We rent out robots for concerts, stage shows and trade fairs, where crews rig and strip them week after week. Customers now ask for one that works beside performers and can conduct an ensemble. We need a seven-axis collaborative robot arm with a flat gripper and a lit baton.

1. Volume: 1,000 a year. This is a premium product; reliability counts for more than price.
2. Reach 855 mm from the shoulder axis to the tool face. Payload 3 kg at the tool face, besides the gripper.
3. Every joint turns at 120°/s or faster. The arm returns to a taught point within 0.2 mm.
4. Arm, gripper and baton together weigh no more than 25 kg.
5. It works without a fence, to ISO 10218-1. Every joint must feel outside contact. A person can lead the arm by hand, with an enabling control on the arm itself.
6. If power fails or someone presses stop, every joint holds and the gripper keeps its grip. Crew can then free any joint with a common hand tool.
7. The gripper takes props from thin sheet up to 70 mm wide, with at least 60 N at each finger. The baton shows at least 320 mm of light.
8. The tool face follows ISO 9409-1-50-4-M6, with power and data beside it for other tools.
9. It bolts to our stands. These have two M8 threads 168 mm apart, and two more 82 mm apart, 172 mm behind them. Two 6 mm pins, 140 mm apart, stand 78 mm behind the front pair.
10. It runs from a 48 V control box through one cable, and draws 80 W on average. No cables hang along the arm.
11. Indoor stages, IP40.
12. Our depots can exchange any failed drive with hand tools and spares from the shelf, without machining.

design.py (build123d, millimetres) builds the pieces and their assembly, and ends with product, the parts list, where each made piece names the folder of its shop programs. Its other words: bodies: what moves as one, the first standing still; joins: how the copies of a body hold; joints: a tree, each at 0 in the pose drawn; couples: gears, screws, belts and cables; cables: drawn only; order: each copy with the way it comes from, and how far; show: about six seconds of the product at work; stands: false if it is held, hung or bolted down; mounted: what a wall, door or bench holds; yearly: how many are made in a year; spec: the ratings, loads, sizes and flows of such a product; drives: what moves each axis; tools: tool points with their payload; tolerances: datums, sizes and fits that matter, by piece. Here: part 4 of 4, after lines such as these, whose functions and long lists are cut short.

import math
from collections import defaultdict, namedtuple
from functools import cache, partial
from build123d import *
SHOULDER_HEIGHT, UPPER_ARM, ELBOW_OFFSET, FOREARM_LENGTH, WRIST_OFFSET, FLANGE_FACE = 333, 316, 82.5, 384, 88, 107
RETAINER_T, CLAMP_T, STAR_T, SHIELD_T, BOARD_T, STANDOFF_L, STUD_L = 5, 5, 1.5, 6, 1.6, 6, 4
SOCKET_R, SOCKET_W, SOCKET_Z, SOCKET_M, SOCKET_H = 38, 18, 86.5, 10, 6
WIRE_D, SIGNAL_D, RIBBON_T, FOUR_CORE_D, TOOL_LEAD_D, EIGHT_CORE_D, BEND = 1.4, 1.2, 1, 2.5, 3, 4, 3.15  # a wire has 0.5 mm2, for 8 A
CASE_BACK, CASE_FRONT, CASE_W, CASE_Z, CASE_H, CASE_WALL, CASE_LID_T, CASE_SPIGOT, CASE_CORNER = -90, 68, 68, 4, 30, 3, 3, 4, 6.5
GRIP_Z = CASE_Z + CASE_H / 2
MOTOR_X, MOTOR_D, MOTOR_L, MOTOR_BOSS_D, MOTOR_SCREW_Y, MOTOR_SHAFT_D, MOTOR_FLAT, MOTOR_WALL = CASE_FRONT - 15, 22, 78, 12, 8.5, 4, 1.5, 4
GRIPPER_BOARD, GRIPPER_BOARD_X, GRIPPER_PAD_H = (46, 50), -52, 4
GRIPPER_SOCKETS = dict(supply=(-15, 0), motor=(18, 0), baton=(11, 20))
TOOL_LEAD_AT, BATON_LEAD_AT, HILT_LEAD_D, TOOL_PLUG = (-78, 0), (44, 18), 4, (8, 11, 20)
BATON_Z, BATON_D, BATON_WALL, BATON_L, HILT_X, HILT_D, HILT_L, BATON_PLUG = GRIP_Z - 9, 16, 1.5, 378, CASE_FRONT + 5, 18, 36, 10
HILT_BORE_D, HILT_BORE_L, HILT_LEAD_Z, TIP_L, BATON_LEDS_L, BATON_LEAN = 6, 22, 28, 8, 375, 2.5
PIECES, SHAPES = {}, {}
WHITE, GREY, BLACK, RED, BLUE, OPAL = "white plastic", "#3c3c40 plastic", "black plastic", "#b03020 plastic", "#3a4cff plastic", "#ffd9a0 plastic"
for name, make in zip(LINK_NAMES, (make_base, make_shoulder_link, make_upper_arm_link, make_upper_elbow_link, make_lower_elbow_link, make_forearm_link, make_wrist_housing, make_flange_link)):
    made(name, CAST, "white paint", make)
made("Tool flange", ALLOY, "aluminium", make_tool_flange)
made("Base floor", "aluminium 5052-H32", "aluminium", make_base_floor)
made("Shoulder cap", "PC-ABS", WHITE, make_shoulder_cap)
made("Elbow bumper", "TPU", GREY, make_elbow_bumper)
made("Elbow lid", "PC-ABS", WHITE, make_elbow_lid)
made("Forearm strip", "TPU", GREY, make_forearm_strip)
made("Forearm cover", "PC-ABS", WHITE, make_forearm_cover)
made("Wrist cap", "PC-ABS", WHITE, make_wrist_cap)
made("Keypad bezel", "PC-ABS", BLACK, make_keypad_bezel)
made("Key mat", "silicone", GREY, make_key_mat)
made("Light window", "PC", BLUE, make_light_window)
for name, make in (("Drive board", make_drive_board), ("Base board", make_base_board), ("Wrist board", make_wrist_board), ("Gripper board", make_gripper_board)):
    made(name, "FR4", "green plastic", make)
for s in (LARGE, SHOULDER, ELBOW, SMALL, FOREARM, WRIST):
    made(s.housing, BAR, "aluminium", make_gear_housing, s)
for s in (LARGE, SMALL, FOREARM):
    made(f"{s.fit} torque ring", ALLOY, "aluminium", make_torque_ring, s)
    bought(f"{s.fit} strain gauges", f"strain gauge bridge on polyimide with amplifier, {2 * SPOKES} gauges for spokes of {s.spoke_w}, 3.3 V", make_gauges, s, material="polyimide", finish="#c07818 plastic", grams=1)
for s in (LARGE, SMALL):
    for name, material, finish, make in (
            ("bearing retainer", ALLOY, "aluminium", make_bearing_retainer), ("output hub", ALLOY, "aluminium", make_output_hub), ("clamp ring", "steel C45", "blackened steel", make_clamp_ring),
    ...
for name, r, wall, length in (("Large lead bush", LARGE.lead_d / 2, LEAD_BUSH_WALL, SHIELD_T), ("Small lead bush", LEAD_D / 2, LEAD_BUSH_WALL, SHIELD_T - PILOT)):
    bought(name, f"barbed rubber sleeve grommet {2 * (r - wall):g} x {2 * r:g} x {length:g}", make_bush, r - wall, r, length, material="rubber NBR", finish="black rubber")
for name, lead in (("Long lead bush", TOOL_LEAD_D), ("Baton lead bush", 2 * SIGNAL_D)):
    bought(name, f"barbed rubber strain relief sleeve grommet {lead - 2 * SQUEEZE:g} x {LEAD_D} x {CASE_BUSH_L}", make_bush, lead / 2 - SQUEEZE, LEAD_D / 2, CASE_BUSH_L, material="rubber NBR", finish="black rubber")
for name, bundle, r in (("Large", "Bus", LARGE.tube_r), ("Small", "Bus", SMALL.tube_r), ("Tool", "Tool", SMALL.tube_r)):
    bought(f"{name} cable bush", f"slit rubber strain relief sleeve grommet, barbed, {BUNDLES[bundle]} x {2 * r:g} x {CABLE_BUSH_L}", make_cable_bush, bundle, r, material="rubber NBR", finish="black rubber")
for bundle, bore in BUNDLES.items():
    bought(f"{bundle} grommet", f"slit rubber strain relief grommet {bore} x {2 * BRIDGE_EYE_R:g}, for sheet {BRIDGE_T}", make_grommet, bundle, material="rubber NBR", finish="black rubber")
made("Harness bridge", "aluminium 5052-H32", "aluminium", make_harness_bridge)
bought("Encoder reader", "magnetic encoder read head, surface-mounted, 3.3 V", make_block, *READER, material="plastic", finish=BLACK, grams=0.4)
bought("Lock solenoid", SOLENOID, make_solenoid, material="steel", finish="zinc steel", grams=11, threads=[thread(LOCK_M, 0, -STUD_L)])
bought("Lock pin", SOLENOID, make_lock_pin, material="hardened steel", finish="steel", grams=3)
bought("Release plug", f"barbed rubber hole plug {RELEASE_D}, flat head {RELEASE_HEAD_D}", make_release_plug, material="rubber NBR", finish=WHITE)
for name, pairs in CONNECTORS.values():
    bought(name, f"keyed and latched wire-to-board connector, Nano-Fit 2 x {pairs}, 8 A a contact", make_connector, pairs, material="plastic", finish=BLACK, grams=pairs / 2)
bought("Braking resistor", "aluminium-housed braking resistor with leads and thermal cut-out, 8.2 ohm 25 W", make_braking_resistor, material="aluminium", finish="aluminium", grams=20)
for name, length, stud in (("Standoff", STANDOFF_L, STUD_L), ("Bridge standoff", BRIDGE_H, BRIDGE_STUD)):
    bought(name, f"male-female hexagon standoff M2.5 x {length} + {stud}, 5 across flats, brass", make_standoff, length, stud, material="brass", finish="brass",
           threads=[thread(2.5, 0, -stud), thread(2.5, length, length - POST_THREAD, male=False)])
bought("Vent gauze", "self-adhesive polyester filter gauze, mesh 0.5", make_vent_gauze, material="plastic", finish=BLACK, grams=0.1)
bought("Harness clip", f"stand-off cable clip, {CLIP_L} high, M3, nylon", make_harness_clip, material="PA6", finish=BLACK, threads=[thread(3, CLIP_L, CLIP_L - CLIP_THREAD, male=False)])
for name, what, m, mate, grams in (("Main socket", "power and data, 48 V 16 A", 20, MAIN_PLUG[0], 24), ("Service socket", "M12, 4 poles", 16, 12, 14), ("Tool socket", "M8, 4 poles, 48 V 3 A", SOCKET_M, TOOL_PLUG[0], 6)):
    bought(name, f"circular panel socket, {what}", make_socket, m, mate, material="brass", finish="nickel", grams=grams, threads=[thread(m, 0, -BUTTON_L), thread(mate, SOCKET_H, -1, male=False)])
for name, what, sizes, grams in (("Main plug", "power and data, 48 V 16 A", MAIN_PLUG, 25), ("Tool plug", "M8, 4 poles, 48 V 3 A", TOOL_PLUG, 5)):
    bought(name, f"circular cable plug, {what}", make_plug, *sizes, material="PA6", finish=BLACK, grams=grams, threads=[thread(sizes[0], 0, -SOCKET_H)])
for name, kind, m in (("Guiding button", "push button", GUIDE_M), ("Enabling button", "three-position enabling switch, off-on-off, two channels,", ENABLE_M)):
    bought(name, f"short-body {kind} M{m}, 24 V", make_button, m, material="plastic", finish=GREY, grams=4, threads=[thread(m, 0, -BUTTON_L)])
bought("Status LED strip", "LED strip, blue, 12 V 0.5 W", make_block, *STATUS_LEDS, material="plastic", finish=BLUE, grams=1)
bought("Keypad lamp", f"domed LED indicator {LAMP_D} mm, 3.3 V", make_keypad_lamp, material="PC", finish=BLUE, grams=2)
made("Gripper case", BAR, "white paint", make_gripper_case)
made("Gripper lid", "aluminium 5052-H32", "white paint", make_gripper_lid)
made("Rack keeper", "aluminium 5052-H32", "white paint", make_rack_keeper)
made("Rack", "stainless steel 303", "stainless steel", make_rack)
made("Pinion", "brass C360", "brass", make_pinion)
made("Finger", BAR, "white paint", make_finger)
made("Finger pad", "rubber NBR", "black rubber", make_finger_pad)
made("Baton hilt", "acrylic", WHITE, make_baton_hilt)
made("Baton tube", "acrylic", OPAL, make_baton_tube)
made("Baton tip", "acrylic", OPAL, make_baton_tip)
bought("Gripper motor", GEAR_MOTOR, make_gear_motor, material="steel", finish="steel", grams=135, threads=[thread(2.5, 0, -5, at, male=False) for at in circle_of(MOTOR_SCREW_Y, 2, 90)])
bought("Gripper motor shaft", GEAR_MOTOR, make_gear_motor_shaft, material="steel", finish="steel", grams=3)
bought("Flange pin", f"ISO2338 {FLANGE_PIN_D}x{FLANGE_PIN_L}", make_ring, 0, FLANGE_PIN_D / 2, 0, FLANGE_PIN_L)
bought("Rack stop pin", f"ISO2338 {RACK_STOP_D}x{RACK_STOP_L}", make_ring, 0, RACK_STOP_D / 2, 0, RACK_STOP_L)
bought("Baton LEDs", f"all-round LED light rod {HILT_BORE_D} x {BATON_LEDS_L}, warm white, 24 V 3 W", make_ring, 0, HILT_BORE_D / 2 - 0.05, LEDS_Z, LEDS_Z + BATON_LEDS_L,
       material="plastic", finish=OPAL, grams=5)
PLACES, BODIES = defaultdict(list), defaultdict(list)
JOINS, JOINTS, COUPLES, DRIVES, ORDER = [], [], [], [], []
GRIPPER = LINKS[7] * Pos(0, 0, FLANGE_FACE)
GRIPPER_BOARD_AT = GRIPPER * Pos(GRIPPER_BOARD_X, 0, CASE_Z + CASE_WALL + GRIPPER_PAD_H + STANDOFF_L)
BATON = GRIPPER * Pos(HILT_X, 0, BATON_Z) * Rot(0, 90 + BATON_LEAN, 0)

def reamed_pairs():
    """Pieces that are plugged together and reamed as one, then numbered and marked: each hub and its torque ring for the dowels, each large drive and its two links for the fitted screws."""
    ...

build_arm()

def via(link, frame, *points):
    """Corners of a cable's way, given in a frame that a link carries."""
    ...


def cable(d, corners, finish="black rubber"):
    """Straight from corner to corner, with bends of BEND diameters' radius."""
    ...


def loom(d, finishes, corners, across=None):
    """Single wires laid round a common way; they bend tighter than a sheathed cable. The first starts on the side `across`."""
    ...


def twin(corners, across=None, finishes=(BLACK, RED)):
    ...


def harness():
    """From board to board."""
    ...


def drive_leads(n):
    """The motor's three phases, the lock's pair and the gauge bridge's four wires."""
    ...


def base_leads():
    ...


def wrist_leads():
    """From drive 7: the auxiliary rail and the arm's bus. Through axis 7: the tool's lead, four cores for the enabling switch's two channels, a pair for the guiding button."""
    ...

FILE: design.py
def gripper_leads():
    def socket(name):
        return via(7, GRIPPER_BOARD_AT, *((*GRIPPER_SOCKETS[name], BOARD_T + z) for z in (13, 0)))

    top, plug_z, inside = CASE_Z + CASE_H - 2.4, SOCKET_Z - FLANGE_FACE, (*TOOL_LEAD_AT, CASE_Z + CASE_WALL + GRIPPER_PAD_H)
    return [cable(TOOL_LEAD_D, via(7, GRIPPER, (-SOCKET_R - SOCKET_H - TOOL_PLUG[2], 0, plug_z), (*TOOL_LEAD_AT, plug_z), inside)),
            *loom(SIGNAL_D, (RED, BLACK, BLUE, WHITE), via(7, GRIPPER, inside, (*TOOL_LEAD_AT, top)) + socket("supply")),  # the same lead, without its sheath
            cable(RIBBON_T, via(7, GRIPPER, (MOTOR_X - MOTOR_L, 0, GRIP_Z + MOTOR_D / 2 - 1)) + socket("motor"), GREY),
            *twin(via("baton", BATON, (HILT_BORE_D / 2, 0, HILT_LEAD_Z), (20, 0, HILT_LEAD_Z)) + via(7, GRIPPER, (*BATON_LEAD_AT, BATON_Z - 20), (*BATON_LEAD_AT, top)) + socket("baton"),
                  GRIPPER.y_axis.direction, (WHITE, WHITE))]


def copies(piece):
    shape = SHAPES[piece]()
    return [place * shape for place in PLACES[piece]]


if __name__ == "__main__":
    assembly = Compound(children=[
        *copies("Base"),  # Base
        *copies("Shoulder link"),  # Shoulder link
        *copies("Upper arm link"),  # Upper arm link
        *copies("Upper elbow link"),  # Upper elbow link
        *copies("Lower elbow link"),  # Lower elbow link
        *copies("Forearm link"),  # Forearm link
        *copies("Wrist housing"),  # Wrist housing
        *copies("Flange link"),  # Flange link
        *copies("Tool flange"),  # Tool flange
        *copies("Base floor"),  # Base floor
        *copies("Shoulder cap"),  # Shoulder cap
        *copies("Elbow bumper"),  # Elbow bumper
        *copies("Elbow lid"),  # Elbow lid
        *copies("Forearm strip"),  # Forearm strip
        *copies("Forearm cover"),  # Forearm cover
        *copies("Wrist cap"),  # Wrist cap
        *copies("Keypad bezel"),  # Keypad bezel
        *copies("Key mat"),  # Key mat
        *copies("Light window"),  # Light window
        *copies("Drive board"),  # Drive board
        *copies("Base board"),  # Base board
        *copies("Wrist board"),  # Wrist board
        *copies("Gripper board"),  # Gripper board
        *copies("Large gear housing"),  # Large gear housing
        *copies("Shoulder gear housing"),  # Shoulder gear housing
        *copies("Elbow gear housing"),  # Elbow gear housing
        *copies("Small gear housing"),  # Small gear housing
        *copies("Forearm gear housing"),  # Forearm gear housing
        *copies("Wrist gear housing"),  # Wrist gear housing
        *copies("Large torque ring"),  # Large torque ring
        *copies("Large strain gauges"),  # Large strain gauges
        *copies("Small torque ring"),  # Small torque ring
        *copies("Small strain gauges"),  # Small strain gauges
        *copies("Forearm torque ring"),  # Forearm torque ring
        *copies("Forearm strain gauges"),  # Forearm strain gauges
        *copies("Large bearing retainer"),  # Large bearing retainer
        *copies("Large output hub"),  # Large output hub
        *copies("Large clamp ring"),  # Large clamp ring
        *copies("Large cable tube"),  # Large cable tube
        *copies("Large motor housing"),  # Large motor housing
        *copies("Large end shield"),  # Large end shield
        *copies("Large rotor shaft"),  # Large rotor shaft
        *copies("Large star wheel"),  # Large star wheel
        *copies("Large brake disc"),  # Large brake disc
        *copies("Large bearing plate"),  # Large bearing plate
        *copies("Large circular spline"),  # Large circular spline
        *copies("Large flexspline"),  # Large flexspline
        *copies("Large wave generator"),  # Large wave generator
        *copies("Large stator"),  # Large stator
        *copies("Large windings"),  # Large windings
        *copies("Large rotor"),  # Large rotor
        *copies("Large roller bearing outer ring"),  # Large roller bearing outer ring
        *copies("Large roller bearing inner ring"),  # Large roller bearing inner ring
        *copies("Large front bearing outer ring"),  # Large front bearing outer ring
        *copies("Large front bearing inner ring"),  # Large front bearing inner ring
        *copies("Large rear bearing outer ring"),  # Large rear bearing outer ring
        *copies("Large rear bearing inner ring"),  # Large rear bearing inner ring
        *copies("Large tube bearing outer ring"),  # Large tube bearing outer ring
        *copies("Large tube bearing inner ring"),  # Large tube bearing inner ring
        *copies("Large shaft seal"),  # Large shaft seal
        *copies("Large felt ring"),  # Large felt ring
        *copies("Large friction shim"),  # Large friction shim
        *copies("Large stop pin"),  # Large stop pin
        *copies("Large hub dowel"),  # Large hub dowel
        *copies("Large brake lining"),  # Large brake lining
        *copies("Large spacer ring"),  # Large spacer ring
        *copies("Large snap ring"),  # Large snap ring
        *copies("Large O-ring"),  # Large O-ring
        *copies("Large disc spring"),  # Large disc spring
        *copies("Large wave spring"),  # Large wave spring
        *copies("Large motor encoder ring"),  # Large motor encoder ring
        *copies("Large joint encoder ring"),  # Large joint encoder ring
        *copies("Large end bush"),  # Large end bush
        *copies("Small bearing retainer"),  # Small bearing retainer
        *copies("Small output hub"),  # Small output hub
        *copies("Small clamp ring"),  # Small clamp ring
        *copies("Small cable tube"),  # Small cable tube
        *copies("Small motor housing"),  # Small motor housing
        *copies("Small end shield"),  # Small end shield
        *copies("Small rotor shaft"),  # Small rotor shaft
        *copies("Small star wheel"),  # Small star wheel
        *copies("Small brake disc"),  # Small brake disc
        *copies("Small bearing plate"),  # Small bearing plate
        *copies("Small circular spline"),  # Small circular spline
        *copies("Small flexspline"),  # Small flexspline
        *copies("Small wave generator"),  # Small wave generator
        *copies("Small stator"),  # Small stator
        *copies("Small windings"),  # Small windings
        *copies("Small rotor"),  # Small rotor
        *copies("Small roller bearing outer ring"),  # Small roller bearing outer ring
        *copies("Small roller bearing inner ring"),  # Small roller bearing inner ring
        *copies("Small front bearing outer ring"),  # Small front bearing outer ring
        *copies("Small front bearing inner ring"),  # Small front bearing inner ring
        *copies("Small rear bearing outer ring"),  # Small rear bearing outer ring
        *copies("Small rear bearing inner ring"),  # Small rear bearing inner ring
        *copies("Small tube bearing outer ring"),  # Small tube bearing outer ring
        *copies("Small tube bearing inner ring"),  # Small tube bearing inner ring
        *copies("Small shaft seal"),  # Small shaft seal
        *copies("Small felt ring"),  # Small felt ring
        *copies("Small friction shim"),  # Small friction shim
        *copies("Small stop pin"),  # Small stop pin
        *copies("Small hub dowel"),  # Small hub dowel
        *copies("Small brake lining"),  # Small brake lining
        *copies("Small spacer ring"),  # Small spacer ring
        *copies("Small snap ring"),  # Small snap ring
        *copies("Small O-ring"),  # Small O-ring
        *copies("Small disc spring"),  # Small disc spring
        *copies("Small wave spring"),  # Small wave spring
        *copies("Small motor encoder ring"),  # Small motor encoder ring
        *copies("Small joint encoder ring"),  # Small joint encoder ring
        *copies("Small end bush"),  # Small end bush
        *copies("Large lead bush"),  # Large lead bush
        *copies("Small lead bush"),  # Small lead bush
        *copies("Long lead bush"),  # Long lead bush
        *copies("Baton lead bush"),  # Baton lead bush
        *copies("Large cable bush"),  # Large cable bush
        *copies("Small cable bush"),  # Small cable bush
        *copies("Tool cable bush"),  # Tool cable bush
        *copies("Bus grommet"),  # Bus grommet
        *copies("Tool grommet"),  # Tool grommet
        *copies("Harness bridge"),  # Harness bridge
        *copies("Bridge standoff"),  # Bridge standoff
        *copies("Encoder reader"),  # Encoder reader
        *copies("Lock solenoid"),  # Lock solenoid
        *copies("Lock pin"),  # Lock pin
        *copies("Release plug"),  # Release plug
        *copies("Bus connector"),  # Bus connector
        *copies("Motor connector"),  # Motor connector
        *copies("Resistor connector"),  # Resistor connector
        *copies("Braking resistor"),  # Braking resistor
        *copies("Standoff"),  # Standoff
        *copies("Vent gauze"),  # Vent gauze
        *copies("Harness clip"),  # Harness clip
        *copies("Main socket"),  # Main socket
        *copies("Service socket"),  # Service socket
        *copies("Tool socket"),  # Tool socket
        *copies("Main plug"),  # Main plug
        *copies("Tool plug"),  # Tool plug
        *copies("Guiding button"),  # Guiding button
        *copies("Enabling button"),  # Enabling button
        *copies("Status LED strip"),  # Status LED strip
        *copies("Keypad lamp"),  # Keypad lamp
        *copies("Gripper case"),  # Gripper case
        *copies("Gripper lid"),  # Gripper lid
        *copies("Rack keeper"),  # Rack keeper
        *copies("Rack"),  # Rack
        *copies("Pinion"),  # Pinion
        *copies("Finger"),  # Finger
        *copies("Finger pad"),  # Finger pad
        *copies("Baton hilt"),  # Baton hilt
        *copies("Baton tube"),  # Baton tube
        *copies("Baton tip"),  # Baton tip
        *copies("Gripper motor"),  # Gripper motor
        *copies("Gripper motor shaft"),  # Gripper motor shaft
        *copies("Flange pin"),  # Flange pin
        *copies("Rack stop pin"),  # Rack stop pin
        *copies("Baton LEDs"),  # Baton LEDs
        *copies("Button screw M5x8"),  # Button screw M5x8
        *copies("Cap screw M3x10"),  # Cap screw M3x10
        *copies("Cap screw M4x35"),  # Cap screw M4x35
        *copies("Cap screw M4x16"),  # Cap screw M4x16
        *copies("Button screw M2.5x10"),  # Button screw M2.5x10
        *copies("Cap screw M2x6"),  # Cap screw M2x6
        *copies("Cap screw M2.5x16"),  # Cap screw M2.5x16
        *copies("Button screw M2.5x6"),  # Button screw M2.5x6
        *copies("Fitted screw M5x16"),  # Fitted screw M5x16
        *copies("Fitted screw M5x14"),  # Fitted screw M5x14
        *copies("Countersunk screw M5x16"),  # Countersunk screw M5x16
        *copies("Cap screw M3x6"),  # Cap screw M3x6
        *copies("Countersunk screw M3x8"),  # Countersunk screw M3x8
        *copies("Countersunk screw M3x12"),  # Countersunk screw M3x12
        *copies("Countersunk screw M5x14"),  # Countersunk screw M5x14
        *copies("Cap screw M2.5x10"),  # Cap screw M2.5x10
        *copies("Cap screw M3x30"),  # Cap screw M3x30
        *copies("Cap screw M3x35"),  # Cap screw M3x35
        *copies("Cap screw M3x12"),  # Cap screw M3x12
        *copies("Countersunk screw M4x12"),  # Countersunk screw M4x12
        *copies("Countersunk screw M4x16"),  # Countersunk screw M4x16
        *copies("Countersunk screw M4x8"),  # Countersunk screw M4x8
        *copies("Keypad screw"),  # Keypad screw
        *copies("Cap screw M4x12"),  # Cap screw M4x12
        *copies("Cap screw M2.5x8"),  # Cap screw M2.5x8
        *copies("Cap screw M6x16"),  # Cap screw M6x16
    ])

product = {
    "name": "Seven-axis collaborative robot arm with gripper and baton",
    "yearly": 1000,
    "pieces": PIECES,
    "bodies": BODIES,
    "joins": JOINS,
    "joints": JOINTS,
    "couples": COUPLES,
    "drives": DRIVES,
    "tolerances": {"together": reamed_pairs()},
    "tools": [{"on": "Tool flange-1", "at": GRIPPER.position, "payload_kg": 3}],
    # Three 48 V rails run control box > main socket > a fuse each on the base board > harness > drive boards 1 to 7, with ground and the CAN FD pair:
    # Motor rail, 12.5 A peak, fuse 12 A: only the bridges. Above 52.5 V the base board's chopper gives their braking energy to the resistor, 330 W at most.
    # Release rail, fuse 2 A: only the locks and the gate drivers' 12 V. No motor can feed it.
    # Auxiliary rail, 0.7 A, fuse 2 A: every board's 3.3 V and the base's 12 V; it alone goes on from drive 7 to the wrist board.
    # Tool rail, 48 V 0.45 A: an electronic fuse on the wrist board switches it and limits it to 0.75 A, so no tool draws the auxiliary rail past 1 A. It feeds the tool socket and the gripper board's 24 V.
    # The arm's bus is terminated in the control box and on the wrist board. The tool has a bus of its own behind that board's gateway, terminated at both ends, with transceivers that bear 60 V and a 54 V TVS array at each socket.
    # The stop button, at the control box, cuts the motor and the release rail: the bridges go dead and springs drive the lock pins in. The gripper keeps its grip.
    # Motors, 11.3 A on two wires a phase and 3.4 A on one: three-phase bridge on the drive board. Locks, 0.5 A in turn and then 0.1 A: its low-side switch, by a pair.
    # Both encoders' readers are soldered on the drive board; the joint's finds the rotor's turn, the rotor's the position. Gauge bridge, 3.3 V: converter input, by the lead through the cable tube.
    # Keypad, lamp and guiding button, 3.3 V: wrist board. Each channel of the enabling switch has its own controller, crystal and transceiver there;
    # the control box enables only while both send their own counted and checksummed telegram every 10 ms.
    # Status lights, 12 V: base board, which also passes the network and both channels of an outside enabling device on to the control box.
    # Gripper motor, 24 V 0.6 A, its brake and encoder: H-bridge, low-side switch and counter on the gripper board, by the ribbon. Baton, 24 V 0.13 A: low-side switch, by the white pair.
    "cables": [*harness(), *(lead for n in range(1, 8) for lead in drive_leads(n)), *base_leads(), *wrist_leads(), *gripper_leads()],
    # Leads are plugged into a cartridge before it goes into its link. Their other plugs pass the large cable tubes, and go in through the floor or a cover's opening.
    # Only at the small tubes do the crimped contacts go through first and then click into their housing. The order lists only the pieces
    "order": ORDER,
    "show": [{"light": True, "seconds": 0.3},
             *({"move": {f"axis {n}": angle for n, angle in enumerate(beat, 1)}, "seconds": seconds} for seconds, beat in (
                 (0.8, (10, -25, -15, 15, 20, 25, 40)), (1, (25, -15, -70, -55, 30, -20, 100)), (1, (70, -25, -90, -35, 60, 20, 170)),
                 (1.2, (-25, -20, -70, -40, -30, 10, 90)), (0.9, (10, -30, -25, 20, 10, 35, 40)), (0.8, (0, 0, 0, 0, 0, 0, 0))))],
    "stands": False,
    "mounted": ["Base-1"],
    "spec": {"grams": 18800, "volts": 48, "watts": 80, "ip": 40, "mates": [["Tool flange-1", "PCD 50"]]},
}
